**Background**

A builder of short-run box makers wants a loader to sell with its 2,800 mm machine. Customers now lift corrugated sheets into the infeed by hand. The product is an automatic cardboard feeding gantry: a forklift sets down pallets, and the feeder passes one sheet at a time to the box maker.

**Goals**

- Feed at least 10 sheets a minute, never two together.
- Take sheets 600 to 2,800 mm across the feed, 1,000 to 2,700 mm along it, 2 to 16 mm thick and up to 20 kg.
- Carry a 2,000 kg load, up to 1,200 mm high with its pallet, and empty it to the last sheet. Pallets are 120 mm high.
- Change sheet width without tools in 30 s.
- Release the sheet with its top face 1,700 to 1,780 mm above the floor and its leading edge at least 850 mm past the feeder's posts, where the infeed takes over and squares it.

**Constraints**

- 30 feeders a year, at a build cost below €20,000 each.
- At most 3.0 m high, 4.0 m across the feed and 5.0 m along it, without the electrical cabinet.
- At most 2,500 kg empty, on a plain concrete floor.
- 380 V three-phase, at most 7.5 kW; shop air at 0.6 MPa.
- A dry hall full of board dust, two shifts a day.
- Anything that raises the stack is to suit EN 1570-1, and must be safe to service when raised.
- The maker is a machine-building and steel fabrication shop. Its mill travels 600 mm, and there is no money for dies or moulds.

---

**What the sheets and the stack ask for**

Two load cases rule. The lift raises 20 kN, plus about 8 kN for the deck and half the arms. The heads move 20 kg of board, 10 kg each if two share it. Ten sheets a minute leave 6 s for a cycle.

**Raise the stack, not the reach**

The cups could follow the stack down instead. At 300 mm/s, a metre down and a metre up takes 6.7 s, which already breaks the cycle. So a lift keeps the top sheet 1,639 mm above the floor, and the cups need only a 125 mm stroke.

The deck travels from 304 to 1,532 mm. At the bottom that leaves 1,335 mm for load and pallet. At the top, a 120 mm pallet stands 13 mm above pick height, so the last sheet is reached.

**Two beams instead of one long cup bar**

A bar that spans 2,620 mm with cups every 80 mm needs 34 cups, and a 600 mm sheet covers about seven of them. Two beams along the feed, each with six cups, can be set to the sheet's edges instead. Their cup rows close to 340 mm apart and open to 2,620 mm. The far beam's whole 1,720 mm of travel takes 17 s at 100 mm/s.

The beams hang on ball blocks under three cross beams. They reach 590 mm past the frame, and the cup bar sits ahead of its carriage. The leading cups' rims thus reach 970 mm past the posts.

**A frame that needs no large mill**

A welded frame would need machined seats for 3 m rails, on a mill that travels 600 mm. Slotted 6063 profile gives those seats as bought: 80 x 80 posts and 80 x 120 beams. It is sawn ready-anodised, drilled and tapped. Laser-cut corner plates, 6 mm thick, stiffen the corners. The posts stand 3,140 mm apart, inside to inside, for a 2,800 mm sheet. Shims in the foot sockets take up the play once a post is plumb.

**Three scissors under one deck**

With one scissor of this width, a load on the last metre of the 3 m deck has its centre 610 mm outside the outer rib and tries to tip the deck. Three units at 990 mm pitch put the outer ribs' middles 120 mm from the deck's ends. Short tubes weld neighbouring outer arms together and keep the units in step, so all cylinders share one oil line without a flow divider.

The arms are 20 mm S355 plate, 130 mm deep at the pivot. If one unit took the whole payload with the deck down, 510 mm toward the rollers, an inner arm's tip would carry (20 x 1,440 / 1,870 + 2.7 / 2) / 2 = 8.4 kN. Over 940 mm that is 7.9 kN m, or 143 MPa at the section with the 36 mm bush hole; the plate yields at 345 MPa. Weld fatigue has still to be worked out.

A bare 15 mm deck plate would weigh 777 kg, so 4 mm plate (207 kg) lies on hollow ribs.

**Twelve cylinders that nearly cancel**

Near the bottom the deck rises 7.7 mm for each millimetre of rod, so the rods must push 28 x 7.7 = 216 kN. Six 50 mm and six 63 mm pistons have 30,480 mm² together, which asks 7.1 MPa. The relief valve opens at 12 MPa.

In each unit two cylinders push on the inner arms' box beam from below and two from above, in opposite directions. Of this thrust the centre pins feel only the difference: 2 x (3,117 - 1,963) mm² x 7.1 MPa = 16 kN a unit. All four pushing one way would load them with 72 kN.

At 16 L/min the full rise takes 38 s, with a 4 kW motor. When the deck is down, the outer arms land on steel blocks, so forklift loads bypass the pistons. The inner arms then pull their base pivots upward with half the load, 14 kN, so eight floor anchors stand in line with those pivots.

**Moving and holding a sheet**

| Axis | Needed | Available |
|---|---|---|
| Carriage, 30 kg with sheet | 180 N at 6 m/s² | 2.4 N m x 10 x 0.92 / 40 mm = 550 N |
| Beam, 125 kg loaded | 63 N at 0.5 m/s², plus drag | 1.27 N m x 10 x 0.92 / 18 mm = 650 N |
| Cups, each head | 10 x (9.8 + 6 / 0.5) = 218 N | 6 x 59 N = 354 N |
| Cup stroke, upward | 98 N, plus the moving parts | 1,056 mm² x 0.6 MPa = 630 N |

The cup figure takes a 50 mm cup at 60% vacuum and counts half, because board leaks; the need takes friction of 0.5 at 6 m/s². A short cylinder above the cup bar shakes it by 10 mm, so that a clinging second sheet drops.

A rack drive at both ends of each beam would hold it squarer, but costs two more servos. One drive at the middle is enough, because a pair of ball blocks on each of three rails guides the beam.

If a carriage overruns, a switch 60 mm ahead of the absorber has the servo brake. Without power the absorber takes 0.5 x 30 x 1.2² = 22 J of its 60 J.

**Knowing where the top sheet is**

Two light barriers cross the frame on its diagonal. The lower one sets pick height. The upper one, 64 mm above it, lies in the pump contactor's own circuit and stops the lift 55 mm below the raised cups, whatever the controller asks. A barrier pair for every stack position would cost more, so stacks are set against the host end, where the diagonal crosses them.

**What the shop makes and buys**

Thirty a year justifies jigs, not tools. Brackets, trays and arms are laser-cut, and bent where needed. The arms' pivots are reamed in line after welding. Small aluminium blocks are sawn and milled. The 760 mm cup bar exceeds the mill and is drilled in a jig. Rails, racks, servos, cylinders, cups and the power pack are bought; ball blocks and track rollers are sealed against dust.

**Lines, assembly and service**

A junction box on a post gathers the leads. For each beam one chain on the end cross beam and a second along the beam carry cables and air to the head. Hoses are tied to the arms.

The base is anchored first. Arms, cylinders and deck follow, then the frame around them, and last the beams with their heads. For service, two 25 mm bolts are pushed through the base into the end rollers' way with the deck at the top. Under the empty deck even one alone would bend at only 7.3 kN x 44 mm / 1,519 mm³ = 211 MPa; quenched and tempered 42CrMo4 yields at 750 MPa.

**Check against the brief**

- 10 sheets a minute: to be tested. Travel of 1,100 mm each way takes 2.2 s; with strokes 0.8 s, shaking 0.7 s and gripping 0.6 s that makes about 4.3 s.
- One sheet at a time: to be tested on clinging board.
- Sheet sizes: the cups reach all, but wide sheets are missed. Between the two heads 7 mm board, at 9.1 N/m² and some 20 N m of stiffness, sags 5 x 9.1 x 2.62⁴ / (384 x 20) = 0.28 m; hand-over allows 48 mm. A support between the heads must be added, and thin, wide sheets tested on it. At 2,800 mm the cups sit 90 mm inside each edge. Such stacks overhang the deck by up to 370 mm on the far side and rely on their pallets. The beams close only on the near side, so 600 mm stacks must stand about 510 mm off centre.
- 2,000 kg: met when spread along the deck, at 7.1 of 12 MPa; with all of it over one end, the base's hold on the floor is to be tested. Short stacks do stand at the host end. With the load 510 mm toward the rollers, one unit then pulls with 20 x 1,440 / 1,870 + 2.7 / 2 = 17 kN, by the distances of load and rollers from the pivots. Anchors between the units alone would leave at least all of this to the nearest one, so each end unit has three more. The outermost takes the most: 8.5 x 139 / 215 = 5.5 kN of its pivot's half, by the distances of the two anchors astride that pivot. Height: met, with 1,335 mm of room. Last sheet: met, with 2 mm to spare even if the end switch stops the deck 11 mm early.
- Width change: met, 17 s.
- Hand-over: met at the cups, at 1,748 mm and 970 mm; missed where wide sheets sag.
- Size: met without the fence, about 2.71 m high, 3.56 m across and 4.46 m along.
- Mass: estimated at 2,100 kg without the fence, 1,500 of it in the lift, to be weighed; 300 kg more would still pass.
- Supply: air met, 0.6 MPa. Power open: at 85% efficiency the motors' 6.3 kW draw 7.4 kW, and the 24 V adds 0.1, against 7.5 kW. The controller must keep the beams still while the pump runs, which leaves 6.6 kW.
- Dust and two shifts: guides and rollers are sealed; wear of the open racks and dust on the photocells are to be tested.
- EN 1570-1: missed, because the scissors are open and the model has no fence. Before release a fence must become part of each feeder's delivery, with a loading gate interlocked through the stop circuit; its layout, its cost, its mass and its place within 4.0 x 5.0 m have to be worked out. Burst valves, service bolts and a 140 mm toe gap serve the standard; the rest of it is to be assessed.
- Cost: not costed; to be priced against €20,000 before release. Stock profile, single beam drives and the undivided oil line serve it.

Still open:

- A full stack at the host end may tilt the deck by an estimated 14 mm. The sprung cup stems are pressed in 16 mm on a level stack, which leaves 2 mm. If the tilt proves larger, they need a longer stroke.
- Stacks shorter than 900 mm can miss the barriers; a further sensor must keep the lift from pressing them into the heads.
- At the top the empty deck gives less than 0.8 MPa to push the oil out, against some 0.7 MPa of losses, so it may start down slowly. Wider hoses and a larger lowering valve would then have to follow.

design.py (build123d, millimetres) builds the pieces and their assembly, and ends with product, the parts list, where each made piece names the folder of its shop programs. Its other words: bodies: what moves as one, the first standing still; joins: how the copies of a body hold; joints: a tree, each at 0 in the pose drawn; stops: copies that meet at the end of a range; loops: pins that close a linkage; couples: gears, screws, belts and cables; cables: drawn only; order: each copy with the way it comes from, and how far; show: about six seconds of the product at work; stands: false if it is held, hung or bolted down; mounted: what a wall, door or bench holds; carries: the load of its use; yearly: how many are made in a year; spec: the ratings, loads, sizes and flows of such a product; drives: what moves each axis; tools: tool points with their payload. Part 1 of 5:

FILE: design.py
"""Automatic cardboard feeding gantry: a four-post frame with two vacuum heads over a triple scissor lift.
X is the feed direction (the box maker stands at -X), Y runs across the sheet, the origin is on the floor in the middle of the frame."""

import math
from functools import cache

from build123d import *


# Slotted profile, 40 series with 8 mm slots
GRID, CORE_D, PROFILE_R = 40, 6.8, 3
SLOT_W, SLOT_LIP, SLOT_ROOM, SLOT_KNEE, SLOT_FLOOR, SLOT_DEPTH = 8.2, 4, 20, 8, 14, 11
PROFILE_WALL = 2.5
POST_W, BEAM_W, BEAM_H, BAR_W = 80, 80, 120, 40
SLOT, OUTER_SLOT = GRID / 2, GRID  # slots beside the middle of an 80 face and of a 120 face

# Screws: clearance hole, counterbore, pitch. Those in metal on the beams, heads and axles are set with threadlocker
CLEAR = {3: 3.4, 4: 4.5, 5: 5.5, 6: 6.6, 8: 9, 12: 14}
CBORE = {4: 8, 5: 10, 6: 11, 8: 14}
PITCH = {3: 0.5, 4: 0.7, 5: 0.8, 6: 1, 8: 1.25, 10: 1.5, 12: 1.75}

# Frame
FRAME_L, FRAME_W, FRAME_H = 3200, 3300, 2500
POST_X, POST_Y = (FRAME_L - POST_W) / 2, (FRAME_W - POST_W) / 2
TOP_Z, UNDER_Z = FRAME_H - BEAM_H / 2, FRAME_H - BEAM_H
CROSS_L = FRAME_W - 2 * POST_W
TIE_Z = (590, 1300)
KEY_HOLE = 7  # lets a key reach the screw heads that sit in the far slots
CORE_TAP = 28
PLATE_T = 6
CORNER_W, CORNER_H, CORNER_KNEE = 200, 600, 200
CORNER_ROWS = (175, 375, 570)  # below the top
FRONT_COLUMNS, END_COLUMNS = (40, 170), (110, 180)  # in from the frame's corner
FOOT_W, FOOT_T, ANCHOR_GAP = 260, 10, 200
CHEEK_H, CHEEK_ROWS, CHEEK_SLOT = 145, (25, 122), (20, 78)
GUSSET_TOP, GUSSET_FOOT, GUSSET_TOE = 20, 76, 8
FOOT_WALL, FOOT_SHIM = 5, 1
SOCKET_W = POST_W + 2 * FOOT_SHIM
STOP_Z, JOG_Z = 1410, (1105, 980)
BOX_W, BOX_D, JOG_H = 70, 56, 106
JUNCTION, JUNCTION_Z, JUNCTION_LIP, JUNCTION_SCREW_GAP = (300, 400, 150), 1000, 28, 320
DIN_RAIL, DIN_RAIL_SCREWS, TERMINAL = (240, 35, 7.5), 180, (64, 48)  # top-hat rail EN 60715; height and depth of a double-level terminal
TERMINALS = {"Power": (-80, 12, 6.2), "Signal": (44, 28, 5.2)}  # middle, count and pitch of each strip
AIR_UNIT, AIR_UNIT_Z, DUMP_VALVE_Z = (70, 60, 60), 1200, 1400
EARTH_Z, EARTH_T, EARTH_L = 640, 2.5, 22

# Size 20 profile rail and its ball block (HGR20, HGH20CA)
RAIL_W, RAIL_H, RAIL_SEAT, RAIL_SCREW_PITCH = 20, 17.5, 9, 60
BLOCK_L, BLOCK_W, BLOCK_H, BLOCK_HOLES = 77.5, 44, 30, (36, 32)

# Racks and pinions, module 2
MODULE, RACK_W, PINION_W, BACKLASH = 2, 20, 18, 0.2
TOOTH = math.pi * MODULE
Y_TEETH, X_TEETH = 18, 40
# Servo gear motors: flange, gear length, motor length, pilot, bolt circle, screw, shaft, shaft length, key width, key top
Y_DRIVE = dict(flange=60, gear=75, motor=150, pilot=40, circle=52, screw=5, shaft=14, out=35, key=5, key_top=9, teeth=Y_TEETH, hub=30, hub_l=9)
X_DRIVE = dict(flange=80, gear=60, motor=132, pilot=60, circle=70, screw=6, shaft=20, out=40, key=6, key_top=12.5, teeth=X_TEETH, hub=40, hub_l=11)

# Y axes
BEAM_Y = {"near": -1200, "far": -360}
BEAM_RANGE = {"near": (-1300, -740), "far": (-400, 1320)}
Y_RAIL_X, Y_RAIL_L = (-POST_X + SLOT, -SLOT, POST_X - SLOT), 3060
Y_RACK_TEETH, Y_RACK_Y, Y_RACK_HOLE = 440, 150, 8
Y_RACK_Z = TOP_Z - OUTER_SLOT
Y_PINION_Z = Y_RACK_Z - Y_RACK_HOLE + RACK_W - MODULE + MODULE * Y_TEETH / 2
STOP_BLOCK, STOP_BLOCK_SCREWS, STOP_BLOCK_SEAT, STOP_BLOCK_BUFFER = (60, 25, 42), (-19, 3), 20, 13

# X beam; y is measured from its middle
X_LEFT, X_RIGHT, X_TOP = -2190, 1710, 2300
X_UNDER, X_MID = X_TOP - BEAM_H, X_TOP - BEAM_H / 2
HANGER_L, HANGER_H = 230, UNDER_Z - BLOCK_H - X_TOP
HANGER_SIDES, HANGER_TAPER = (-110, 25), 18  # from the rail, at the front; the narrow tail passes the frame's corner plate
HANGER_BLOCKS = (70, 160)  # a pair on each rail keeps the beam square
HANGER_SCREWS, HANGER_SIDE_SCREWS = [(-15, -SLOT), (10, SLOT)], (70, 160)
HANGER_SEAT, HANGER_BLOCK_SEAT, DEEP_SEAT = 20, 11, 15  # metal under the screw heads
HANGER_CHEEK_X, HANGER_CHEEK_W, HANGER_CHEEK_ENDS, HANGER_SHOULDER, HANGER_CHEEK_HOLES = -65, 150, (-78, 68), (34, 42), (22, 55)
BEAM_STRIKER, BEAM_STRIKER_X, BEAM_STRIKER_SCREWS = (60, 30, 105), -60, 30
MOTOR_Y, MOTOR_PLATE_T, MOTOR_BLOCK = 150, 10, (65, 160)
MOTOR_PLATE_PIVOT, MOTOR_PLATE_SCREWS, MESH_SET = 50, (90, 115, 140), 4  # the motor plates' screws sit in slots that set the mesh
DOWEL_D, DOWEL_L, DOWEL_IN, DOWEL_HOLE = 8, 20, 11, 14
X_RAIL_L = 3860
BAR_LEFT, SPACER_X, SPACER = -1880, (-1720, -900, 0, 800, 1480), (40, 28, 51)
SPACER_KEY = (8, 3)
BAR_Z = X_UNDER - SPACER[2] - BAR_W / 2
X_RACK_LEFT, X_RACK_TEETH, X_RACK_SCREWS = -1980, 570, range(-1850, 1600, 425)
X_RACK_HOLE = 8  # wide for M6, which takes up the scatter of the rack's threads
END_PLATE_DROP, BUFFER_D, BUFFER_H, BUFFER_Y, BUFFER_STUD = 95, 25, 20, 20, 10
STRIKER, STRIKER_Y, STRIKER_SCREWS, STRIKER_TAP = (90, 25, 80), 76, 60, 18
ABSORBER_D, ABSORBER_L, ABSORBER_STROKE, ABSORBER_CAP, ABSORBER_Z = 20, 146, 20, 11, X_MID - SLOT  # M20 x 1.5
ANGLE_T, ANGLE_FOOT, ANGLE_H, ANGLE_SCREWS, ANGLE_BACK, ABSORBER_HOLE = 8, 78, 76, (38, 63), 50, 20.5  # the absorbers' brackets
SWITCH_IN, SWITCH_GAP = 60, 2  # the travel switches see the striker a braking distance before it meets an absorber
BRACKET_W, BRACKET_H, BRACKET_T, BRACKET_Z, BRACKET_SCREWS = 50, 32, 3, 2258, 28
SHEET_T = 2
TRAY_LEFT, TRAY_RIGHT, TRAY_Z, TRAY_OUT, TRAY_LIP, TRAY_BACK = -2120, -20, 2182, 70, 22, 34
TRAY_SCREWS = range(-2070, 0, 500)
SHELF_LEFT, TRUNK_LEFT, TRUNK_RIGHT, TRUNK_H, TRUNK_RETURN, TRUNK_SCREWS = -70, 60, 1670, 62, 50, (150, 500, 920, 1340)
DUCT_LEFT, DUCT_L, DUCT_W, DUCT_PITCH = 450, 940, 40, 16
TOW_D, TOW_Y, TOW_DROP, TOW_TAB = 38, 180, 27, (50, 52, 4)  # the arm that tows a Y chain: tube, place, axis under the chain's top; its tab
TOW_WALL, TOW_R, TOW_X, TOW_EAR, TOW_EAR_Z = 2, 80, 1775, 70, 2340

# Energy chains: width, height, bend radius
X_CHAIN, X_CHAIN_Y, X_LOOP_X, X_CHAIN_END = (50, 25, 60), -80, -2020, -110
Y_CHAIN, Y_LOOP_Y, Y_CHAIN_RUN = (74, 30, 85), {"near": -160, "far": 130}, {"near": 300, "far": 870}
X_LINK, Y_LINK, CHAIN_WALL, TONGUE_L, TONGUE_T = 40, 20, 4, 40, 6
TROUGH_FRONT, TROUGH_L, TROUGH_W, TROUGH_LIP = -1530, 1130, 84, 24

# Carriage and head, where they hand the sheet to the host
CARRIAGE_X, CARRIAGE_L, CARRIAGE_W, CARRIAGE_T, CARRIAGE_FRONT = -1970, 400, 100, 10, -3
CARRIAGE_Z = X_UNDER - BLOCK_H - CARRIAGE_T
X_BLOCKS = (-2000, -1830)
X_RANGE = (-70, 3300)  # from absorber to absorber
HEAD_Y = RACK_W - MODULE + MODULE * X_TEETH / 2
X_MOTOR_X, STAND_X, STAND, STAND_Y = -1850, 57, (16, 60, 54), 66
STAND_HOLES, STAND_SLOT = 40, 7.5
X_MOTOR_Z = CARRIAGE_Z - STAND[2] - MOTOR_PLATE_T
ARM_W, ARM_T, ARM_OUT, ARM_SCREW_Y = 60, 4, -140, -5
# Guided air cylinders: width, depth, length, plate, gap, stroke, guide rod, guide spacing, guides out of the back, bore, piston rod, screw, hole pattern
Z_SLIDE = dict(w=120, d=54, l=169, plate=12, gap=10, stroke=125, guide=20, guides=86, proud=27.5, bore=40, rod=16, screw=8, holes=(104, 30))
SHAKER = dict(w=93, d=42, l=47.5, plate=10, gap=6, stroke=10, guide=16, guides=64, proud=-2, bore=25, rod=12, screw=6, holes=(78, 26))
Z_SLIDE_X, CUPS_X = -2105, -2325  # the shaker stands over the middle of the cups
ADAPTER_ENDS, ADAPTER_W, ADAPTER_T = (-2375, -2040), 60, 15
ADAPTER_Z = CARRIAGE_Z - Z_SLIDE["l"] - Z_SLIDE["gap"] - Z_SLIDE["plate"] - ADAPTER_T
CUP_BAR_ENDS, CUP_BAR_W, CUP_BAR_H = (-2580, -1820), 40, 25
CUP_BAR_Z = ADAPTER_Z - SHAKER["l"] - SHAKER["gap"] - SHAKER["plate"] - CUP_BAR_H
CUP_X = [CUPS_X + 140 * side + 80 * k for side in (-1, 1) for k in (-1, 0, 1)]
CUP_D, CUP_BELLOWS, CUP_H = 50, 59.5, 36.5
STEM_D, STEM_PITCH, STEM_BORE, STEM_THREAD = 10, 1, 5, 8  # M10 x 1 at both ends
STEM_FLOAT, CUP_PRESS = 20, 16  # each stem gives this far against the spring in its sleeve, and this far on a level stack, so that it still reaches one that dips with the deck
SLEEVE_THREAD, SLEEVE_HEX, SLEEVE_NOSE, STEM_COLLAR = 16, (19, 6), (13, 20), (13, 5)  # M16 x 1
SLEEVE_TOP, SLEEVE_END = CUP_BAR_H + 2, -SLEEVE_HEX[1] - SLEEVE_NOSE[1]  # from the underside of the cup bar
STEM_ENDS = (SLEEVE_END - STEM_FLOAT - STEM_COLLAR[1], SLEEVE_TOP + STEM_COLLAR[1])  # the shoulders for cup and elbow
ELBOW_Z, CUP_Z = CUP_BAR_Z + STEM_ENDS[1], CUP_BAR_Z + STEM_ENDS[0] - CUP_H
ROW_X, ROW, ROW_PITCH, ROW_FITTING = -1995, (156, 20, 12), 40, (15, 32)  # the row of fittings on the rear of the cup bar
EYE_X, EYE = -1838, (32, 12, 20)
EYE_TAP, ROW_TAP = 10, 10
VALVE_BOX_X, VALVE_BOX, VALVE_BOX_Y = -1982, (116, 184, 50), 97
VALVE_BOX_SCREWS = 30
ISLAND_AT, EJECTOR_AT, UNIT_SCREWS = (-20, -32), (32, -32), 50
HUB, HUB_AT, HUB_SCREWS, HUB_PLUG = (100, 30, 18), (0, 36), 80, (11, 16)  # the sealed box that the head's leads plug into
HUB_PORTS = {name: 18 * (k - 2) for k, name in enumerate(("reeds", "valves", "trunk", "ejector", "photocell"))}
VACUUM, VACUUM_Z, VACUUM_SCREWS = (50, 60, 14), -95, 46

# Two light barriers cross the frame from post to post: one holds the stack at the pick height, the one above it stops the pump
PICK_Z = CUP_Z - Z_SLIDE["stroke"] - SHAKER["stroke"] + CUP_PRESS
BARRIER_GAP, BARRIER_D, BARRIER_L, REFLECTOR, REFLECTOR_SCREWS = 64, 18, 50, (40, 116, 7), 104
BARRIER_FOOT, BARRIER_WING, BARRIER_OUT, BARRIER_H, BARRIER_BEND, BARRIER_SCREWS = 15, 70, 48, 130, 46, 90
SWIVEL, SWIVEL_SCREWS, SWIVEL_HOLE = (36, 50, 16), REFLECTOR_SCREWS - BARRIER_GAP, 22
SWIVEL_BALL_D, SWIVEL_BALL_ENDS = 30, (1, 18)

# Lift
LIFT_X, LIFT_L, BASE_W, DECK_W = 100, 3000, 2050, 2200
UNIT_X = [LIFT_X + 990 * k for k in (-1, 0, 1)]
TUBE_H, TUBE_W = 80, 40
TUBE_WALL, VENT_D = 4, 4
TRACK_T, MID_TRACK_W, END_TRACK_W, PIVOT_PLATE_W = 10, 280, 120, 200
STRIP, STRIP_X, STRIP_Y = (20, 10, 700), 458, -625
BASE_KEEPER, KEEPER_PLAY = (50, 30, 5, STRIP[2]), 0.8  # angles over the end rollers: lip, leg, wall, length
DECK_KEEPER = (65, 100, 7, 400)
DECK_T, RIB_WALL = 4, 5  # the upper rollers run on the ribs
ARM_L, ARM_H, ARM_THICK, ARM_END_R, ARM_FLAT = 1880, 130, 20, 30, 500  # full depth over the flat, tapering to both ends
ARM_ANGLE = 45
ARM_LOW, ARM_HIGH = 5.5, 48.5
INNER_X, OUTER_X = 337, 384  # inside faces, from the middle of a unit
BOSS_D, BOSS_T = 70, 20  # inside each outer arm, round the centre pin
ROLLER_D, ROLLER_W, AXLE_D = 70, 44, 30
PIVOT_Y, PIVOT_Z = 930, TRACK_T + ROLLER_D / 2
PIN_D, RAM_PIN_D, PIN_PLAY, AXLE_HOLE, LUG_BORE = 30, 25, 0.08, 30.2, 30.2
PIN_HEAD, PIN_END, PIN_BRIM, PIN_LOCK = 6, 5, 13, 7  # an M6 screw through its brim keeps each pin from turning
BUSH_D, BUSH_PRESS, BUSH_FLANGE, BUSH_FLANGE_T, BUSH_LEAD = 36, 0.07, 50, 3.5, 0.5
BUSH_BORE = 30.06  # closes to 30 as it is pressed in
GREASE_AT, CENTRE_GREASE_AT, GREASE_D, GREASE_PAST, NIPPLE_TAP = 26, 50, 3, 3, 8
LUG_T, LUG_FOOT, LUG_R = 12, 100, 32
RAM_LUG_T, RAM_LUG_RIM, SADDLE_L = 12, 8, 30
ARM_FLOAT = OUTER_X - BOSS_T - INNER_X - ARM_THICK - BUSH_FLANGE_T  # on either side of an arm in its clevis, for the weldments' scatter
PIN_GRIP = ARM_THICK + BUSH_FLANGE_T + 2 * (ARM_FLOAT + LUG_T)
CENTRE_PIN_L = OUTER_X + ARM_THICK - INNER_X
SHIM_D, SHIM_T = 42, 2.5  # DIN 988 rings, picked to leave 1 mm of play
CROSS_TUBE, BOX_BEAM = (100, 60), (250, 100)
CROSS_WALL, WINDOW_PLAY = 5, 0.6
END_TUBE_AT = 820  # along the arm from its middle
LINK_TUBES_AT = (-END_TUBE_AT, -250, 280)
RAM_X, RAM_EYE_W, RAM_EYE_R, RAM_GAP = 255, 40, 26, 42
RAM_FOOT, RAM_HEAD = (740, 20), (250, 30)  # along and across the outer and the inner arm
RAM_BARREL_L, RAM_ROD_D = 470, 35
RAM_STROKE = 340  # 7 mm are left when the arms have landed
REST_AT, REST_W, REST_FOOT = 400, 80, 120
LOCK_Y, LOCK_Z, LOCK_TRAVEL, LOCK_KNOB = -385, 40, 70, (10, 15)  # bolts that block the end rollers for service
SLEEVE_D, SLEEVE_L, SLEEVE_BORE, SLEEVE_HOLE, SLEEVE_SCREW = 39.8, 70, 25.5, 40, 60
RAMS = {"Low": (50, 64), "High": (63, 77)}  # outside after bore
HOSE_D, HOSE_R, FEED_D, FEED_R, CRIMP_L = 14, 75, 16, 90, 40  # EN 857 hoses of 1/4 and 3/8 inch, and their tightest bends
TEE_X, TEE_UP, TEE_D, TEE_BRANCH, PIPE_D = (-50, 80), 235, 19, 45, 12
FEED_ASIDE, FEED_LEAN = 195, 25  # the feed hose's place beside a unit's middle, and its tee's angle to the barrels
RIB_X = 390
PACK_AT, PACK_PLATE, PACK_FEET = (-880, 1440, 145), (300, 580), (170, 264)  # more than 120 mm clear of the deck
PACK_GUSSET, PACK_EARTH = (100, 64), (-1005, 1582)
LIMIT, LIMIT_Y, LIMIT_SCREWS = (40, 44, 23), -256, 24


def sin(degrees):
    return math.sin(math.radians(degrees))


def cos(degrees):
    return math.cos(math.radians(degrees))


def ram_length(angle):
    """Eye to eye, with the arms at that angle to the floor."""
    spread = 2 * angle + math.degrees(math.atan2(*RAM_FOOT[::-1]) + math.atan2(*RAM_HEAD[::-1]))
    a, b = math.hypot(*RAM_FOOT), math.hypot(*RAM_HEAD)
    return math.sqrt(a * a + b * b - 2 * a * b * cos(spread))


RAM_SHUT = ram_length(ARM_HIGH) - RAM_STROKE
CROSS_Y, CROSS_Z = PIVOT_Y - ARM_L / 2 * cos(ARM_ANGLE), PIVOT_Z + ARM_L / 2 * sin(ARM_ANGLE)
ROLLER_Y, TOP_PIVOT_Z = 2 * CROSS_Y - PIVOT_Y, 2 * CROSS_Z - PIVOT_Z
DECK_UNDER = TOP_PIVOT_Z + ROLLER_D / 2 + TUBE_W
DECK_Z = DECK_UNDER + DECK_T

# The load
PALLET, PALLET_X, PALLET_Y = (1000, 1100, 120), (-710, 530), -220
STACK, STACK_AT, BOARD_T = (2500, 600, 56), (-230, -490), 7


# ---------------------------------------------------------------- shared features

BASE = (Align.CENTER, Align.CENTER, Align.MIN)
HANG = (Align.CENTER, Align.CENTER, Align.MAX)
EAST, WEST, BACK, FRONT, UP, DOWN = (1, 0, 0), (-1, 0, 0), (0, 1, 0), (0, -1, 0), (0, 0, 1), (0, 0, -1)
BOTH = (-1, 1)


def at(point, z=UP, x=None):
    """A place whose own z and x point the given ways."""
    return Location(Plane(point, x_dir=x or (BACK if abs(z[0]) > 0.5 else EAST), z_dir=z))


def pattern(w, h, x=0, y=0):
    return [(x + i * w / 2, y + j * h / 2) for i in BOTH for j in BOTH]


def spaced(length, pitch):
    """Stations at that pitch, even about the middle of the length."""
    count = int((length - 40) // pitch) + 1
    return [(k - (count - 1) / 2) * pitch for k in range(count)]


def drill(points, out, d, depth):
    """Plain holes from points on a face that looks toward out."""
    with Locations(*[at(p, out) for p in points]):
        Cylinder(d / 2, depth, align=HANG, mode=Mode.SUBTRACT)


def counterbore(points, out, screw, depth, through):
    drill(points, out, CBORE[screw], depth)
    drill(points, out, CLEAR[screw], through)


def tap(points, out, screw, depth, drilled=None):
    """Blind threads; the tap drill goes three pitches deeper, or as deep as drilled."""
    core, drilled = round(screw - PITCH[screw], 1), drilled or depth + 3 * PITCH[screw]
    drill(points, out, screw, depth)
    drill(points, out, core, drilled)
    with Locations(*[at(p, out) * Pos(0, 0, -drilled) * Rot(180, 0, 0) for p in points]):
        Cone(core / 2, 0, 0.3 * core, align=BASE, mode=Mode.SUBTRACT)


def pierce(points, d):
    """Round holes in a sketch."""
    with Locations(*points):
        Circle(d / 2, mode=Mode.SUBTRACT)


def turned(points):
    """A half section (radius, z) for a revolve about Z."""
    with BuildSketch(Plane.XZ) as half:
        Polygon(*points, align=None)
    return half.sketch


def folded(points, t, radius, plane):
    """Section of bent sheet whose middle follows the points."""
    points = [Vector(p) for p in points]
    ways = [(b - a).normalized() for a, b in zip(points, points[1:])]
    corners = []
    for point, a, b in zip(points, ways[:1] + ways, ways + ways[-1:]):
        mitre, turn = Vector(UP).cross(a + b) * t / 2 / (1 + a.dot(b)), a.cross(b).Z
        corners.append([(point + mitre * s, 0 if abs(turn) < 1e-9 else radius + t * (turn * s < 0)) for s in BOTH])
    corners = [c[0] for c in corners] + [c[1] for c in corners[::-1]]
    with BuildSketch() as section:
        Polygon(*[p for p, r in corners], align=None)
        for p, r in corners:
            if r:
                fillet(section.vertices().sort_by_distance(p)[0], r)
    return plane * section.sketch


def cells(w, h):
    return [(x, y) for x in spaced(w + 1, GRID) for y in spaced(h + 1, GRID)]


@cache
def profile_section(w, h):
    """Slotted profile: a slot and a core every 40 mm, hollow between them."""
    slot = [(SLOT_W / 2, 1), (SLOT_W / 2, -SLOT_LIP), (SLOT_ROOM / 2, -SLOT_LIP), (SLOT_ROOM / 2, -SLOT_KNEE), (SLOT_FLOOR / 2, -SLOT_DEPTH)]
    side, core = SLOT - SLOT_ROOM / 2 - PROFILE_WALL, SLOT - SLOT_FLOOR / 2
    room = [(side, -PROFILE_WALL), (side, -SLOT_KNEE - 1), (core, -SLOT_DEPTH - 3.5), (core, -SLOT - SLOT_FLOOR)]
    faces = [(Rot(0, 0, turn), *((w, h) if turn % 180 == 0 else (h, w))) for turn in (0, 90, 180, 270)]
    with BuildSketch() as section:
        RectangleRounded(w, h, PROFILE_R)
        with Locations(*[turn * Pos(u, deep / 2) for turn, wide, deep in faces for u in spaced(wide + 1, GRID)]):
            Polygon(*slot[::-1], *[(-u, v) for u, v in slot], align=None, mode=Mode.SUBTRACT)
        if w > GRID:
            with Locations(*[turn * Pos(u + SLOT, deep / 2) for turn, wide, deep in faces for u in spaced(wide + 1, GRID)[:-1]]):
                Polygon(*room[::-1], *[(-u, v) for u, v in room], align=None, mode=Mode.SUBTRACT)
            Rectangle(w - GRID - SLOT_FLOOR, h - GRID - SLOT_FLOOR, mode=Mode.SUBTRACT)
        with Locations(*pattern(w - SLOT_ROOM / 2, h - SLOT_ROOM / 2)):
            Rectangle(2 * PROFILE_WALL, 2 * PROFILE_WALL, mode=Mode.SUBTRACT)
        pierce(cells(w, h), CORE_D)
    return section.sketch


def profile(w, h, length):
    """A length of profile along X, about its middle."""
    extrude(Plane.YZ * profile_section(w, h), length / 2, both=True)


BEAM_CORES = pattern(2 * SLOT, 2 * OUTER_SLOT)


def tap_cores(length):
    for end in BOTH:
        drill([(end * length / 2, y, z) for y, z in BEAM_CORES], (end, 0, 0), 8, CORE_TAP)


def steel_tube(w, h, wall, length):
    """Cold-formed hollow section along X, about its middle."""
    with BuildSketch(Plane.YZ) as section:
        RectangleRounded(w, h, 1.5 * wall)
        RectangleRounded(w - 2 * wall, h - 2 * wall, 0.5 * wall, mode=Mode.SUBTRACT)
    extrude(section.sketch, length / 2, both=True)


def flat_bar(length, w, t):
    with BuildPart() as bar:
        Box(length, w, t, align=BASE)
    return bar.part


# ---------------------------------------------------------------- frame

POST_L = UNDER_Z - FOOT_T
POST_MID = FOOT_T + POST_L / 2
POST_KEY_HOLES = [(z + v - POST_MID, -POST_W / 2, u) for z in TIE_Z for u, v in BEAM_CORES]
BEAM_KEY_HOLES = [(x, -BEAM_W / 2, z) for x, z in BEAM_CORES]


@cache
def make_post():
    """Its x points up; the key holes for the ties' screws run along Y."""
    with BuildPart() as post:
        profile(POST_W, POST_W, POST_L)
        drill(POST_KEY_HOLES, FRONT, KEY_HOLE, POST_W)
    return post.part


@cache
def make_side_beam():
    with BuildPart() as beam:
        profile(BEAM_W, BEAM_H, FRAME_L)
        tap_cores(FRAME_L)
        drill(BEAM_KEY_HOLES, FRONT, KEY_HOLE, BEAM_W)
    return beam.part


@cache
def make_cross_beam():
    with BuildPart() as beam:
        profile(BEAM_W, BEAM_H, CROSS_L)
        tap_cores(CROSS_L)
    return beam.part


BEAM_ROWS = (BEAM_H / 2 - OUTER_SLOT, BEAM_H / 2 + OUTER_SLOT)
POST_HOLES = [(POST_W / 2 + s * SLOT, -v) for s in BOTH for v in CORNER_ROWS]
FRONT_HOLES = [(u, -v) for u in FRONT_COLUMNS for v in BEAM_ROWS]
END_HOLES = [(u, -v) for u in END_COLUMNS for v in BEAM_ROWS]
CORE_HOLES = [(BEAM_W / 2 + s * SLOT, -v) for s in BOTH for v in BEAM_ROWS]


def corner_plate(lap, holes):
    """The origin is the frame's top corner; lap covers the edge of the other plate."""
    with BuildPart() as plate:
        with BuildSketch() as outline:
            Polygon((-lap, -CORNER_H), (POST_W, -CORNER_H), (CORNER_W, -CORNER_KNEE), (CORNER_W, 0), (-lap, 0), align=None)
            fillet(outline.vertices(), 5)
            pierce(POST_HOLES + holes, CLEAR[8])
        extrude(amount=PLATE_T)
    return plate.part


@cache
def make_front_corner_plate():
    return corner_plate(PLATE_T, FRONT_HOLES)


@cache
def make_end_corner_plate():
    return corner_plate(0, END_HOLES + CORE_HOLES)


@cache
def make_foot_plate():
    with BuildPart() as plate:
        with BuildSketch():
            RectangleRounded(FOOT_W, FOOT_W, 6)
            pierce(pattern(ANCHOR_GAP, ANCHOR_GAP), CLEAR[12])  # M12 floor anchors
        extrude(amount=FOOT_T)
    return plate.part


@cache
def make_foot_gusset():
    """Stands in the middle of a cheek; x = 0 is the cheek's face."""
    with BuildPart() as gusset:
        with BuildSketch() as outline:
            Polygon((0, 0), (GUSSET_FOOT, 0), (GUSSET_FOOT, GUSSET_TOE), (GUSSET_TOP, CHEEK_H), (0, CHEEK_H), align=None)
            fillet(outline.vertices().sort_by_distance((GUSSET_TOP, CHEEK_H))[0], 5)
        extrude(amount=FOOT_WALL)
    return gusset.part


@cache
def make_foot_cheek():
    """Each of the four covers the edge of the next; they are welded from outside only, so that the socket stays clear."""
    with BuildPart() as cheek:
        with BuildSketch():
            with Locations((-SOCKET_W / 2, 0)):
                Rectangle(SOCKET_W + FOOT_WALL, CHEEK_H, align=Align.MIN)
            pierce([(s * SLOT, CHEEK_ROWS[1]) for s in BOTH], CLEAR[8])
            with Locations(*[(s * SLOT, sum(CHEEK_SLOT) / 2) for s in BOTH]):
                SlotCenterToCenter(CHEEK_SLOT[1] - CHEEK_SLOT[0], CLEAR[8], rotation=90, mode=Mode.SUBTRACT)
        extrude(amount=FOOT_WALL)
    return cheek.part


@cache
def make_foot_shim():
    """Dropped between post and socket once the post stands plumb; a tight side goes without."""
    with BuildPart() as shim:
        with BuildSketch():
            RectangleRounded(POST_W - 2 * PROFILE_R, CHEEK_H, 3, align=(Align.CENTER, Align.MIN))
            pierce([(s * SLOT, v) for s in BOTH for v in CHEEK_ROWS], CLEAR[8])
        extrude(amount=FOOT_SHIM)
    return shim.part


def on_wing(length):
    """The middle of the barrier bracket's wing, that far from the bend."""
    return BARRIER_FOOT + length * cos(BARRIER_BEND), -BRACKET_T / 2 - length * sin(BARRIER_BEND)


BARRIER_AIM = (-sin(BARRIER_BEND), -cos(BARRIER_BEND), 0)
WING = at((*on_wing(BARRIER_OUT), 0), BARRIER_AIM, (cos(BARRIER_BEND), -sin(BARRIER_BEND), 0)) * Pos(0, 0, BRACKET_T / 2)
WING_HOLES = [tuple((WING * Pos(0, (s * BARRIER_GAP + t * SWIVEL_SCREWS) / 2)).position) for s in BOTH for t in BOTH]  # the reflector takes the outer two


@cache
def make_barrier_bracket():
    """y = 0 is the post's face; the wing looks along the frame's diagonal, or their reflector."""
    t = BRACKET_T / 2
    with BuildPart() as bracket:
        extrude(folded([(-BARRIER_FOOT, -t), on_wing(0), on_wing(BARRIER_WING)], BRACKET_T, BRACKET_T, Plane.XY), BARRIER_H / 2, both=True)
        drill([(0, 0, s * BARRIER_SCREWS / 2) for s in BOTH], BACK, CLEAR[5], BRACKET_T)
        drill([tuple((WING * Pos(0, s * BARRIER_GAP / 2)).position) for s in BOTH], BARRIER_AIM, SWIVEL_HOLE, BRACKET_T)
        drill(WING_HOLES, BARRIER_AIM, 4, BRACKET_T)
    return bracket.part


JUNCTION_SCREWS = pattern(2 * SLOT, JUNCTION_SCREW_GAP)
LID_SCREWS, RAIL_HOLES = pattern(JUNCTION[0] - 2 * JUNCTION_LIP + 20, JUNCTION_SCREW_GAP), [(s * DIN_RAIL_SCREWS / 2, 0) for s in BOTH]
CLINCH_HOLE, GLAND_PITCH, GLAND_ROWS, ENTRY_PLAY = 6.4, 32, (35, 70, 110), 0.5
# What passes the top and the bottom of the junction box: the piece that it goes through, its place across and out from the back, and its terminal strip
TOP_ROWS = [[f"near {line}" for line in ("X power", "Y power", "trunk", "host limit", "loading limit")] + ["loading stop", "host stop"],
            [f"far {line}" for line in ("X power", "Y power", "trunk", "host limit", "loading limit")] + ["jog"],
            ["dump valve", "near X encoder", "near Y encoder", "far X encoder", "far Y encoder", "pick barrier", "top barrier"]]
TOP_ENTRIES = {name: ("Small gland", (k - 3) * GLAND_PITCH, z, "Power" if "power" in name else "Signal") for row, z in zip(TOP_ROWS, GLAND_ROWS) for k, name in enumerate(row)}
ENCODERS = [name for name in TOP_ENTRIES if "encoder" in name]
LOW_ENTRIES = {"pump": ("Pump socket", -115, 45, "Power"), "servo power": ("Servo socket", -55, 45, "Power"), "signals": ("Signal socket", 30, 45, "Signal"), "stop circuit": ("Stop socket", 100, 45, "Signal"),
               "pump motor": ("Large gland", -120, 110, "Power"), "lift earth": ("Small gland", -84, 110, "Power"), "frame earth": ("Small gland", -54, 110, "Power"),
               **{name: ("Encoder socket", 30 * k - 24, 110, None) for k, name in enumerate(ENCODERS)},
               "lowering valve": ("Small gland", 96, 110, "Signal"), "limit switch": ("Small gland", 126, 110, "Signal")}
# Mounting thread, height outside and bore
ENTRY = {"Small gland": (16, 22, 8.4), "Large gland": (25, 30, 11.4), "Encoder socket": (16, 14, 0),
         "Pump socket": (25, 26, 0), "Stop socket": (25, 26, 0), "Servo socket": (40, 36, 0), "Signal socket": (40, 36, 0)}
ENTRY_IN, ENTRY_NUT_H, ENTRY_FLATS = 10, 5, {16: 20, 25: 30, 40: 46}


@cache
def make_junction_body():
    """Back and sides, with a lip on each side for the lid; z = 0 is the post's face."""
    (w, h, d), t = JUNCTION, SHEET_T / 2
    half = [(w / 2 - t, t), (w / 2 - t, d - t), (w / 2 - JUNCTION_LIP, d - t)]
    with BuildPart() as body:
        extrude(folded([*[(-x, z) for x, z in half[::-1]], *half], SHEET_T, SHEET_T, Plane.XZ), h / 2 - SHEET_T, both=True)
        drill([(*p, SHEET_T) for p in JUNCTION_SCREWS], UP, CLEAR[8], SHEET_T)
        drill([(*p, SHEET_T) for p in RAIL_HOLES] + [(*p, d) for p in LID_SCREWS], UP, CLINCH_HOLE, SHEET_T)
    return body.part


def gland_plate(entries):
    """Welded over an end of the body; y runs out from the back."""
    w, _, d = JUNCTION
    with BuildPart() as plate:
        with BuildSketch():
            RectangleRounded(w, d, 2 * SHEET_T, align=(Align.CENTER, Align.MIN))
            for piece, x, y, _ in entries.values():
                pierce([(x, y)], ENTRY[piece][0] + ENTRY_PLAY)
        extrude(amount=SHEET_T)
    return plate.part


@cache
def make_gland_plate():
    return gland_plate(TOP_ENTRIES)


@cache
def make_socket_plate():
    return gland_plate(LOW_ENTRIES)


@cache
def make_junction_lid():
    with BuildPart() as lid:
        with BuildSketch():
            RectangleRounded(*JUNCTION[:2], 2 * SHEET_T)
            pierce(LID_SCREWS, CLEAR[6])
        extrude(amount=SHEET_T)
    return lid.part


Y_CHAIN_END = {side: BEAM_Y[side] + Y_LOOP_Y[side] + Y_CHAIN_RUN[side] + TONGUE_L / 2 for side in BEAM_Y}
TROUGH_Y = {side: TROUGH_FRONT + k * TROUGH_L for k, side in enumerate(BEAM_Y)}
TROUGH_SCREWS = [(-SLOT, 15), (SLOT, TROUGH_L - 15)]


@cache
def make_chain_trough():
    """Two lie end to end on the end cross beam, one for each Y chain; each has the holes for both."""
    wall, floor = (TROUGH_W - SHEET_T) / 2, SHEET_T / 2
    with BuildPart() as trough:
        extrude(folded([(-wall, TROUGH_LIP), (-wall, floor), (wall, floor), (wall, TROUGH_LIP)], SHEET_T, SHEET_T, Plane.XZ), TROUGH_L, dir=BACK)
        drill([(x, y, SHEET_T) for x, y in TROUGH_SCREWS], UP, CLEAR[8], SHEET_T)
        drill([(s * SLOT, y - TROUGH_Y[side], SHEET_T) for s in BOTH for side, y in Y_CHAIN_END.items()], UP, CLEAR[5], SHEET_T)
    return trough.part


STOP_BLOCK_STUD = (STOP_BLOCK[0] / 2, 0, STOP_BLOCK_BUFFER)


@cache
def make_stop_block():
    """Set along a slot in the side of the middle cross beam; its buffer looks toward +X."""
    with BuildPart() as block:
        Box(*STOP_BLOCK, align=BASE)
        counterbore([(x, 0, 0) for x in STOP_BLOCK_SCREWS], DOWN, 8, STOP_BLOCK[2] - STOP_BLOCK_SEAT, STOP_BLOCK[2])
        tap([STOP_BLOCK_STUD], EAST, 6, BUFFER_STUD + 2)
    return block.part


# ---------------------------------------------------------------- X beam

X_BEAM_L, BAR_L = X_RIGHT - X_LEFT, X_RIGHT - BAR_LEFT
BAR_MID = (BAR_LEFT + X_RIGHT) / 2
RACK_BAR_HOLES = [(x - BAR_MID, -BAR_W / 2, 0) for x in X_RACK_SCREWS]


@cache
def make_x_beam():
    with BuildPart() as beam:
        profile(BEAM_W, BEAM_H, X_BEAM_L)
        tap_cores(X_BEAM_L)
    return beam.part


@cache
def make_rack_bar():
    with BuildPart() as bar:
        profile(BAR_W, BAR_W, BAR_L)
        counterbore([(x - BAR_MID, 0, -BAR_W / 2) for x in SPACER_X], DOWN, 8, SLOT_DEPTH, BAR_W)
        drill(RACK_BAR_HOLES, FRONT, CBORE[8], SLOT_DEPTH)
        drill(RACK_BAR_HOLES, FRONT, X_RACK_HOLE, BAR_W)
    return bar.part


@cache
def make_bar_spacer():
    """Its keys sit in the slots of beam and bar, and hold the rack parallel to the rail."""
    (length, w, h), (key, rise) = SPACER, SPACER_KEY
    with BuildPart() as spacer:
        with BuildSketch(Plane.YZ):
            with Locations((0, h / 2)):
                Rectangle(w, h)
                Rectangle(key, h + 2 * rise)
        extrude(amount=length / 2, both=True)
        drill([(0, 0, h + rise)], UP, CLEAR[8], h + 2 * rise)
    return spacer.part


HANGER_BLOCK_HOLES = [p for y in HANGER_BLOCKS for p in pattern(*BLOCK_HOLES[::-1], 0, y)]
HANGER_TAP = 18
HANGER_TAIL = HANGER_L - BEAM_W / 2
HANGER_CHEEK_UPPER = [(HANGER_CHEEK_X + s * HANGER_CHEEK_HOLES[0], HANGER_H / 2) for s in BOTH]
HANGER_CHEEK_LOWER = [(HANGER_CHEEK_X + s * HANGER_CHEEK_HOLES[1], -BEAM_ROWS[0]) for s in BOTH]
BEAM_STRIKER_HOLES = [(BEAM_STRIKER_X + s * BEAM_STRIKER_SCREWS / 2, 0) for s in BOTH]
MOTOR_FACE = HANGER_SIDES[1] + MOTOR_BLOCK[0]
MOTOR_DOWEL = (MOTOR_FACE, MOTOR_PLATE_PIVOT, HANGER_H / 2)


def on_side(x, stations):
    return [(x, y, HANGER_H / 2) for y in stations]


@cache
def make_hanger():
    """Lies on the X beam, with x = 0 under the rail; its tail is screwed up to two ball blocks. The middle one also takes the striker and the motor block."""
    (left, right), front = HANGER_SIDES, -BEAM_W / 2
    with BuildPart() as hanger:
        with BuildSketch():
            Polygon((left, front), (right, front), (right, HANGER_TAIL), (left + HANGER_L * math.tan(math.radians(HANGER_TAPER)), HANGER_TAIL), align=None)
        extrude(amount=HANGER_H)
        counterbore([(*p, HANGER_H) for p in HANGER_SCREWS], UP, 8, HANGER_H - HANGER_SEAT, HANGER_H)
        counterbore([(*p, 0) for p in HANGER_BLOCK_HOLES], DOWN, 5, HANGER_H - HANGER_BLOCK_SEAT, HANGER_H)
        counterbore([(*p, 0) for p in BEAM_STRIKER_HOLES], DOWN, 8, HANGER_H - DEEP_SEAT, HANGER_H)
        tap([(x, front, z) for x, z in HANGER_CHEEK_UPPER], FRONT, 8, HANGER_TAP)
        tap(on_side(right, HANGER_SIDE_SCREWS), EAST, 8, HANGER_TAP)
    return hanger.part


@cache
def make_hanger_cheek():
    """x = 0 is under the rail, y = 0 the top of the X beam."""
    (low, high), (inset, drop), side = HANGER_CHEEK_ENDS, HANGER_SHOULDER, HANGER_CHEEK_W / 2
    half = [(side, low), (side, high - drop), (side - inset, high)]
    with BuildPart() as cheek:
        with BuildSketch() as outline:
            with Locations((HANGER_CHEEK_X, 0)):
                Polygon(*half, *[(-x, y) for x, y in half[::-1]], align=None)
            fillet(outline.vertices(), 5)
            pierce(HANGER_CHEEK_UPPER + HANGER_CHEEK_LOWER, CLEAR[8])
        extrude(amount=PLATE_T)
    return cheek.part


@cache
def make_beam_striker():
    """Stands on the middle hanger, beside the cross beam, and meets a buffer at each end of the travel."""
    with BuildPart() as striker:
        Box(*BEAM_STRIKER, align=BASE)
        tap([(s * BEAM_STRIKER_SCREWS / 2, 0, 0) for s in BOTH], DOWN, 8, HANGER_TAP)
    return striker.part


@cache
def make_motor_block():
    """On the tail of the middle hanger, with the same origin; it carries the motor plate out past the rack."""
    with BuildPart() as block:
        with Locations((MOTOR_FACE, HANGER_TAIL)):
            Box(*MOTOR_BLOCK, HANGER_H, align=(Align.MAX, Align.MAX, Align.MIN))
        counterbore(on_side(MOTOR_FACE, HANGER_SIDE_SCREWS), EAST, 8, MOTOR_BLOCK[0] - DEEP_SEAT, MOTOR_BLOCK[0])
        tap(on_side(MOTOR_FACE, MOTOR_PLATE_SCREWS), EAST, 8, HANGER_TAP)
        drill([MOTOR_DOWEL], EAST, DOWEL_D, DOWEL_HOLE)
    return block.part


def flange_holes(drive, x=0, y=0):
    side = drive["circle"] * sin(45)
    return pattern(side, side, x, y)


Y_MOTOR_AT, Y_PLATE_X = (MOTOR_Y, Y_PINION_Z - X_TOP), Y_RAIL_X[1] + MOTOR_FACE
PILOT_PLAY = 0.05


@cache
def make_y_motor_plate():
    """On the side of the motor block: x across the beam, y up. It swings on a dowel until the backlash is right, and three screws clamp it."""
    (u, v), half, heel = Y_MOTOR_AT, Y_DRIVE["flange"] / 2 + 5, MOTOR_PLATE_PIVOT - 1.5 * DOWEL_D
    with BuildPart() as plate:
        with BuildSketch() as outline:
            Polygon((heel, 5), (u + half, 5), (u + half, v + half), (u - half, v + half), (heel, HANGER_H), align=None)
            fillet(outline.vertices(), 6)
            pierce([MOTOR_DOWEL[1:]], DOWEL_D)
            with Locations(*[(y, HANGER_H / 2) for y in MOTOR_PLATE_SCREWS]):
                SlotCenterToCenter(MESH_SET, CLEAR[8], rotation=90, mode=Mode.SUBTRACT)
            pierce([Y_MOTOR_AT], Y_DRIVE["pilot"])
            pierce(flange_holes(Y_DRIVE, u, v), CLEAR[Y_DRIVE["screw"]])
        extrude(amount=MOTOR_PLATE_T)
    return plate.part


@cache
def make_end_plate():
    """Closes the host end of the X beam and of its rail; the carriage runs out under it."""
    half, low, over, beside = BEAM_W / 2, -BEAM_H / 2 - END_PLATE_DROP, -BEAM_H / 2 - RAIL_H, CARRIAGE_FRONT - 5
    with BuildPart() as plate:
        with BuildSketch() as outline:
            Polygon((-half, low), (beside, low), (beside, over), (half, over), (half, BEAM_H / 2), (-half, BEAM_H / 2), align=None)
            fillet(outline.vertices(), 5)
            pierce(BEAM_CORES, CLEAR[8])
        extrude(amount=PLATE_T)
    return plate.part


ABSORBER_X = {s: X_MOTOR_X + s * STRIKER[0] / 2 + end for s, end in zip(BOTH, X_RANGE)}
SWITCH_X = [x - s * SWITCH_IN for s, x in ABSORBER_X.items()]
STRIKER_OUT = STRIKER_Y - BEAM_W / 2
ANGLE_HOLES = [(x, 0, s * SLOT) for x in ANGLE_SCREWS for s in BOTH]


@cache
def make_absorber_bracket():
    """y = 0 is the beam's back face; the striker comes from -X."""
    t = ANGLE_T / 2
    with BuildPart() as bracket:
        extrude(folded([(t, STRIKER_OUT + ABSORBER_D + t), (t, t), (ANGLE_FOOT, t)], ANGLE_T, 1.5 * ANGLE_T, Plane.XY), ANGLE_H / 2, both=True)
        drill(ANGLE_HOLES, FRONT, CLEAR[8], ANGLE_T)
        drill([(0, STRIKER_OUT, 0)], WEST, ABSORBER_HOLE, ANGLE_T)
    return bracket.part


@cache
def make_switch_bracket():
    """y = 0 is the beam's back face. It is set along the beam's slot; the switch's two nuts set the gap."""
    t = BRACKET_T / 2
    with BuildPart() as bracket:
        extrude(folded([(t, BRACKET_H), (t, t), (STRIKER_OUT + 15, t)], BRACKET_T, BRACKET_T, Plane.YZ), BRACKET_W / 2, both=True)
        drill([(s * BRACKET_SCREWS / 2, 0, X_MID + OUTER_SLOT - BRACKET_Z) for s in BOTH], FRONT, CLEAR[5], BRACKET_T)
        drill([(0, STRIKER_OUT, 0)], DOWN, 12.5, BRACKET_T)  # M12 sensor
    return bracket.part


BUFFER_AT = (BUFFER_Y, CARRIAGE_Z + CARRIAGE_T / 2 - X_MID)
Y_CHAIN_TOP = FRAME_H + SHEET_T + Y_CHAIN[1] + 2 * Y_CHAIN[2]
TOW_TAB_OUT = Y_CHAIN[0] / 2 + 2 * TOW_TAB[2]
TOW_RISE, TOW_REACH = Y_CHAIN_TOP - TOW_DROP - TOW_EAR_Z, TOW_X - POST_X - TOW_TAB_OUT


@cache
def make_tow_plate():
    """Closes the loading end of the X beam, where its buffer keeps the carriage on the rail; the tow arm stands on its ear."""
    low, top, t, half = BUFFER_AT[1] - 18, TOW_EAR_Z - X_MID, PLATE_T / 2, BEAM_H / 2
    near, far, out = TOW_Y - TOW_EAR / 2, TOW_Y + TOW_EAR / 2, TOW_X + TOW_EAR / 2 - X_RIGHT
    with BuildPart() as plate:
        extrude(folded([(t, low), (t, top - t), (out, top - t)], PLATE_T, 8, Plane.XZ), far, both=True)
        with BuildSketch(Plane.YZ):
            Polygon((0, low), (BEAM_W / 2, low), (far, 0), (far, top), (near, top), (near, half), (-BEAM_W / 2, half), (-BEAM_W / 2, -half), (0, -half), align=None)
        extrude(amount=out, mode=Mode.INTERSECT)
        drill([(PLATE_T, *p) for p in BEAM_CORES], EAST, CLEAR[8], PLATE_T)
        drill([(PLATE_T, *BUFFER_AT)], EAST, 6, PLATE_T)
    return plate.part


@cache
def make_tow_arm():
    """A tube that rises outside the frame, and reaches in level over the cross beam."""
    with BuildPart() as arm:
        with BuildLine(Plane.XZ):
            FilletPolyline((0, 0), (0, TOW_RISE), (-TOW_REACH, TOW_RISE), radius=TOW_R)
        with BuildSketch():
            Circle(TOW_D / 2)
            Circle(TOW_D / 2 - TOW_WALL, mode=Mode.SUBTRACT)
        sweep()
    return arm.part


@cache
def make_tow_tab():
    """Lies on the end of a Y chain; its leg is welded to the arm, and has the tube's vent."""
    w, leg, t = TOW_TAB
    with BuildPart() as tab:
        extrude(folded([(-Y_CHAIN[0] / 2, t / 2), (TOW_TAB_OUT - t / 2, t / 2), (TOW_TAB_OUT - t / 2, -leg)], t, t, Plane.XZ), w / 2, both=True)
        drill([(s * SLOT, 0, t) for s in BOTH], UP, CLEAR[5], t)
        drill([(TOW_TAB_OUT, 0, -TOW_DROP)], EAST, 2 * VENT_D, t)
    return tab.part


X_CHAIN_HOLES = 24

@cache
def make_chain_tray():
    """y = 0 is the beam's front face, z = 0 the tray's underside."""
    t = SHEET_T / 2
    with BuildPart() as tray:
        section = folded([(-t, TRAY_BACK), (-t, t), (t - TRAY_OUT, t), (t - TRAY_OUT, TRAY_LIP)], SHEET_T, SHEET_T, Plane.YZ.offset(TRAY_LEFT))
        extrude(section, TRAY_RIGHT - TRAY_LEFT, dir=EAST)
        drill([(x, 0, X_MID - OUTER_SLOT - TRAY_Z) for x in TRAY_SCREWS], BACK, CLEAR[8], SHEET_T)
        drill([(X_CHAIN_END + TONGUE_L / 2, X_CHAIN_Y + BEAM_W / 2 + s * X_CHAIN_HOLES / 2, 0) for s in BOTH], DOWN, CLEAR[5], SHEET_T)
    return tray.part


@cache
def make_cable_trunk():
    """Hides the lines along the beam's face; its top is the shelf that the chain's upper run sags onto. z = 0 is the top of the beam."""
    t, front, edge = SHEET_T / 2, -BEAM_W / 2 - TRAY_OUT, -BEAM_W / 2 - PLATE_T - 8
    with BuildPart() as trunk:
        section = folded([(0, t), (front + t, t), (front + t, t - TRUNK_H), (front + TRUNK_RETURN, t - TRUNK_H)], SHEET_T, SHEET_T, Plane.YZ.offset(SHELF_LEFT))
        extrude(section, TRUNK_RIGHT - SHELF_LEFT, dir=EAST)
        with BuildSketch():
            with Locations((SHELF_LEFT, edge)):
                Rectangle(Y_RAIL_X[1] + HANGER_SIDES[1] + 10 - SHELF_LEFT, BEAM_W, align=Align.MIN)
            with Locations((Y_RAIL_X[2] + HANGER_CHEEK_X - HANGER_CHEEK_W / 2 - 10, edge)):
                Rectangle(2 * HANGER_CHEEK_W, BEAM_W, align=Align.MIN)
            with Locations((SHELF_LEFT, front + 3 * SHEET_T)):
                Rectangle(TRUNK_LEFT - SHELF_LEFT, 3 * SHEET_T, align=(Align.MIN, Align.MAX))
        extrude(amount=SHEET_T, mode=Mode.SUBTRACT)
        with Locations((SHELF_LEFT, front, 0)):
            Box(TRUNK_LEFT - SHELF_LEFT, TRAY_OUT, TRUNK_H, align=(Align.MIN, Align.MIN, Align.MAX), mode=Mode.SUBTRACT)
        drill([(x, -SLOT, SHEET_T) for x in TRUNK_SCREWS], UP, CLEAR[5], SHEET_T)
    return trunk.part


# ---------------------------------------------------------------- carriage and head

CARRIAGE_BLOCK_HOLES = [p for x in X_BLOCKS for p in pattern(*BLOCK_HOLES, x, SLOT)]
STAND_SCREWS = pattern(2 * STAND_X, STAND_HOLES, X_MOTOR_X, STAND_Y)
Z_SLIDE_HOLES = pattern(*Z_SLIDE["holes"], Z_SLIDE_X, HEAD_Y)
SHAKER_HOLES = pattern(*SHAKER["holes"], CUPS_X, HEAD_Y)
VALVE_BOX_HOLES = [(VALVE_BOX_X + s * VALVE_BOX_SCREWS, VALVE_BOX_Y - VALVE_BOX[2] / 2) for s in BOTH]
ARM_SCREWS = [(X_MOTOR_X + s * ARM_W / 4, ARM_SCREW_Y) for s in BOTH]
STRIKER_HOLES = [(X_MOTOR_X + s * STRIKER_SCREWS / 2, STRIKER_Y) for s in BOTH]
ROD_HOLES, ROD_HOLE_D = [(Z_SLIDE_X + s * Z_SLIDE["guides"] / 2, HEAD_Y) for s in BOTH], Z_SLIDE["guide"] + 2  # the lift cylinder's guide rods rise through the carriage
CARRIAGE_MID = (CARRIAGE_X, CARRIAGE_FRONT + CARRIAGE_W / 2)
ADAPTER_MID = (sum(ADAPTER_ENDS) / 2, HEAD_Y)


def about(points, middle):
    return [(x - middle[0], y - middle[1]) for x, y in points]


@cache
def make_carriage_plate():
    with BuildPart() as plate:
        with BuildSketch():
            Rectangle(CARRIAGE_L, CARRIAGE_W)
            pierce(about(CARRIAGE_BLOCK_HOLES, CARRIAGE_MID), CLEAR[5])
            pierce(about(Z_SLIDE_HOLES + STRIKER_HOLES, CARRIAGE_MID), CLEAR[8])
            pierce(about(ROD_HOLES, CARRIAGE_MID), ROD_HOLE_D)
            pierce(about(VALVE_BOX_HOLES, CARRIAGE_MID), CLEAR[6])
            pierce(about(STAND_SCREWS, CARRIAGE_MID), 6)
        extrude(amount=CARRIAGE_T)
    return plate.part


@cache
def make_striker():
    """Stands on the carriage behind the beam: its ends meet the shock absorbers, its top works the travel switches."""
    with BuildPart() as striker:
        Box(*STRIKER, align=BASE)
        tap([(s * STRIKER_SCREWS / 2, 0, 0) for s in BOTH], DOWN, 8, STRIKER_TAP)
    return striker.part


@cache
def make_motor_stand():
    with BuildPart() as stand:
        Box(*STAND, align=BASE)
        drill([(0, s * STAND_HOLES / 2, STAND[2]) for s in BOTH], UP, CLEAR[6], STAND[2])
    return stand.part


X_MOTOR_PLATE = (2 * STAND_X + 26, 120)
X_MOTOR_PLATE_MID = (X_MOTOR_X, 40)


@cache
def make_x_motor_plate():
    """Slid toward the rack until the backlash is right, and clamped to the stands."""
    motor = about([(X_MOTOR_X, HEAD_Y)], X_MOTOR_PLATE_MID)
    with BuildPart() as plate:
        with BuildSketch():
            Rectangle(*X_MOTOR_PLATE)
            pierce(motor, X_DRIVE["pilot"])
            pierce(flange_holes(X_DRIVE, *motor[0]), CLEAR[6])
            pierce(about(ARM_SCREWS, X_MOTOR_PLATE_MID), 6)
            with Locations(*about(STAND_SCREWS, X_MOTOR_PLATE_MID)):
                SlotCenterToCenter(MESH_SET, STAND_SLOT, rotation=90, mode=Mode.SUBTRACT)
        extrude(amount=MOTOR_PLATE_T)
    return plate.part


X_CHAIN_TOP = TRAY_Z + SHEET_T + X_CHAIN[1] + 2 * X_CHAIN[2]


@cache
def make_chain_arm():
    """Reaches from the motor plate round the rack bar and the tray to tow the X chain."""
    t, top = ARM_T / 2, X_CHAIN_TOP - X_MOTOR_Z
    with BuildPart() as arm:
        section = folded([(ARM_SCREW_Y + 15, -t), (ARM_OUT + t, -t), (ARM_OUT + t, top + t), (X_CHAIN_Y + X_CHAIN[0] / 2, top + t)], ARM_T, ARM_T + 1, Plane.YZ)
        extrude(section, ARM_W / 2, both=True)
        drill([(x - X_MOTOR_X, y, 0) for x, y in ARM_SCREWS], UP, CLEAR[6], ARM_T)
        drill([(0, X_CHAIN_Y + s * X_CHAIN_HOLES / 2, top + ARM_T) for s in BOTH], UP, CLEAR[5], ARM_T)
    return arm.part


@cache
def make_tool_plate():
    with BuildPart() as plate:
        with BuildSketch():
            Rectangle(ADAPTER_ENDS[1] - ADAPTER_ENDS[0], ADAPTER_W)
            pierce(about(Z_SLIDE_HOLES, ADAPTER_MID), CLEAR[8])
            pierce(about(SHAKER_HOLES, ADAPTER_MID), CLEAR[6])
        extrude(amount=ADAPTER_T)
    return plate.part


CUP_BAR_MID = (sum(CUP_BAR_ENDS) / 2, HEAD_Y)
EYE_HOLES = [EYE_X + s * 12 for s in BOTH]
ROW_PORTS, ROW_HOLES = [ROW_PITCH * (k - 1.5) for k in range(4)], [s * ROW_PITCH for s in BOTH]


@cache
def make_cup_bar():
    with BuildPart() as bar:
        with BuildSketch():
            Rectangle(CUP_BAR_ENDS[1] - CUP_BAR_ENDS[0], CUP_BAR_W)
            pierce([(x - CUP_BAR_MID[0], 0) for x in CUP_X], SLEEVE_THREAD)
            pierce(about(SHAKER_HOLES, CUP_BAR_MID), CLEAR[6])
        extrude(amount=CUP_BAR_H)
        tap([(ROW_X + x - CUP_BAR_MID[0], 0, CUP_BAR_H) for x in ROW_HOLES], UP, 4, ROW_TAP)
        for s in BOTH:
            tap([(x - CUP_BAR_MID[0], s * CUP_BAR_W / 2, CUP_BAR_H / 2) for x in EYE_HOLES], (0, s, 0), 3, EYE_TAP)
    return bar.part


UNIT_HOLES = [(x, y + s * UNIT_SCREWS / 2) for x, y in (ISLAND_AT, EJECTOR_AT) for s in BOTH] + [(HUB_AT[0] + s * HUB_SCREWS / 2, HUB_AT[1]) for s in BOTH]


@cache
def make_valve_box():
    """An open tray; z = 0 is the outside of its back."""
    (w, h, d), t, relief = VALVE_BOX, SHEET_T / 2, 3 * SHEET_T
    with BuildPart() as box:
        extrude(folded([(t - w / 2, d), (t - w / 2, t), (w / 2 - t, t), (w / 2 - t, d)], SHEET_T, SHEET_T, Plane.XZ), h / 2 - relief, both=True)
        extrude(folded([(t - h / 2, d), (t - h / 2, t), (h / 2 - t, t), (h / 2 - t, d)], SHEET_T, SHEET_T, Plane.YZ), w / 2 - relief, both=True)
        drill([(*p, SHEET_T) for p in UNIT_HOLES], UP, CLEAR[4], SHEET_T)
        drill([(s * VALVE_BOX_SCREWS, h / 2, d / 2) for s in BOTH], BACK, CLEAR[6], SHEET_T)
    return box.part


# ---------------------------------------------------------------- lift

def edge_tube(length):
    """One side of a mitred frame; its outside faces -Y."""
    steel_tube(TUBE_W, TUBE_H, TUBE_WALL, length)
    with BuildSketch() as mitres:
        Polygon((-length / 2, -TUBE_W / 2), (length / 2, -TUBE_W / 2), (length / 2 - TUBE_W, TUBE_W / 2), (TUBE_W - length / 2, TUBE_W / 2), align=None)
    extrude(mitres.sketch, TUBE_H, both=True, mode=Mode.INTERSECT)


def vented_edge_tube(length):
    with BuildPart() as tube:
        edge_tube(length)
        drill([(0, 0, -TUBE_H / 2)], DOWN, VENT_D, 2 * TUBE_WALL)
    return tube.part


@cache
def make_long_tube():
    return vented_edge_tube(LIFT_L)


@cache
def make_base_end_tube():
    """With the hole for a lock sleeve; one of the two lies upside down, so the vent is in the inner face."""
    with BuildPart() as tube:
        edge_tube(BASE_W)
        drill([(0, TUBE_W / 2, 0)], BACK, VENT_D, 2 * TUBE_WALL)
        drill([(LOCK_Y, TUBE_W / 2, LOCK_Z - TUBE_H / 2)], BACK, SLEEVE_HOLE, TUBE_W)
    return tube.part


@cache
def make_deck_end_tube():
    return vented_edge_tube(DECK_W)


def vented_tube(w, h, wall, length):
    with BuildPart() as tube:
        steel_tube(w, h, wall, length)
        drill([(0, 0, -h / 2)], DOWN, VENT_D, 2 * wall)
    return tube.part


RIB_L = DECK_W - 2 * TUBE_W
LINK_TUBE_L = UNIT_X[1] - UNIT_X[0] - 2 * (OUTER_X + ARM_THICK)


@cache
def make_deck_rib():
    return vented_tube(TUBE_H, TUBE_W, RIB_WALL, RIB_L)


@cache
def make_end_tube():
    return vented_tube(*CROSS_TUBE, CROSS_WALL, 2 * OUTER_X)


@cache
def make_box_beam():
    """Joins a pair of inner arms across their centre pivots, and takes the thrust of all four cylinders."""
    return vented_tube(*BOX_BEAM, CROSS_WALL, 2 * INNER_X)
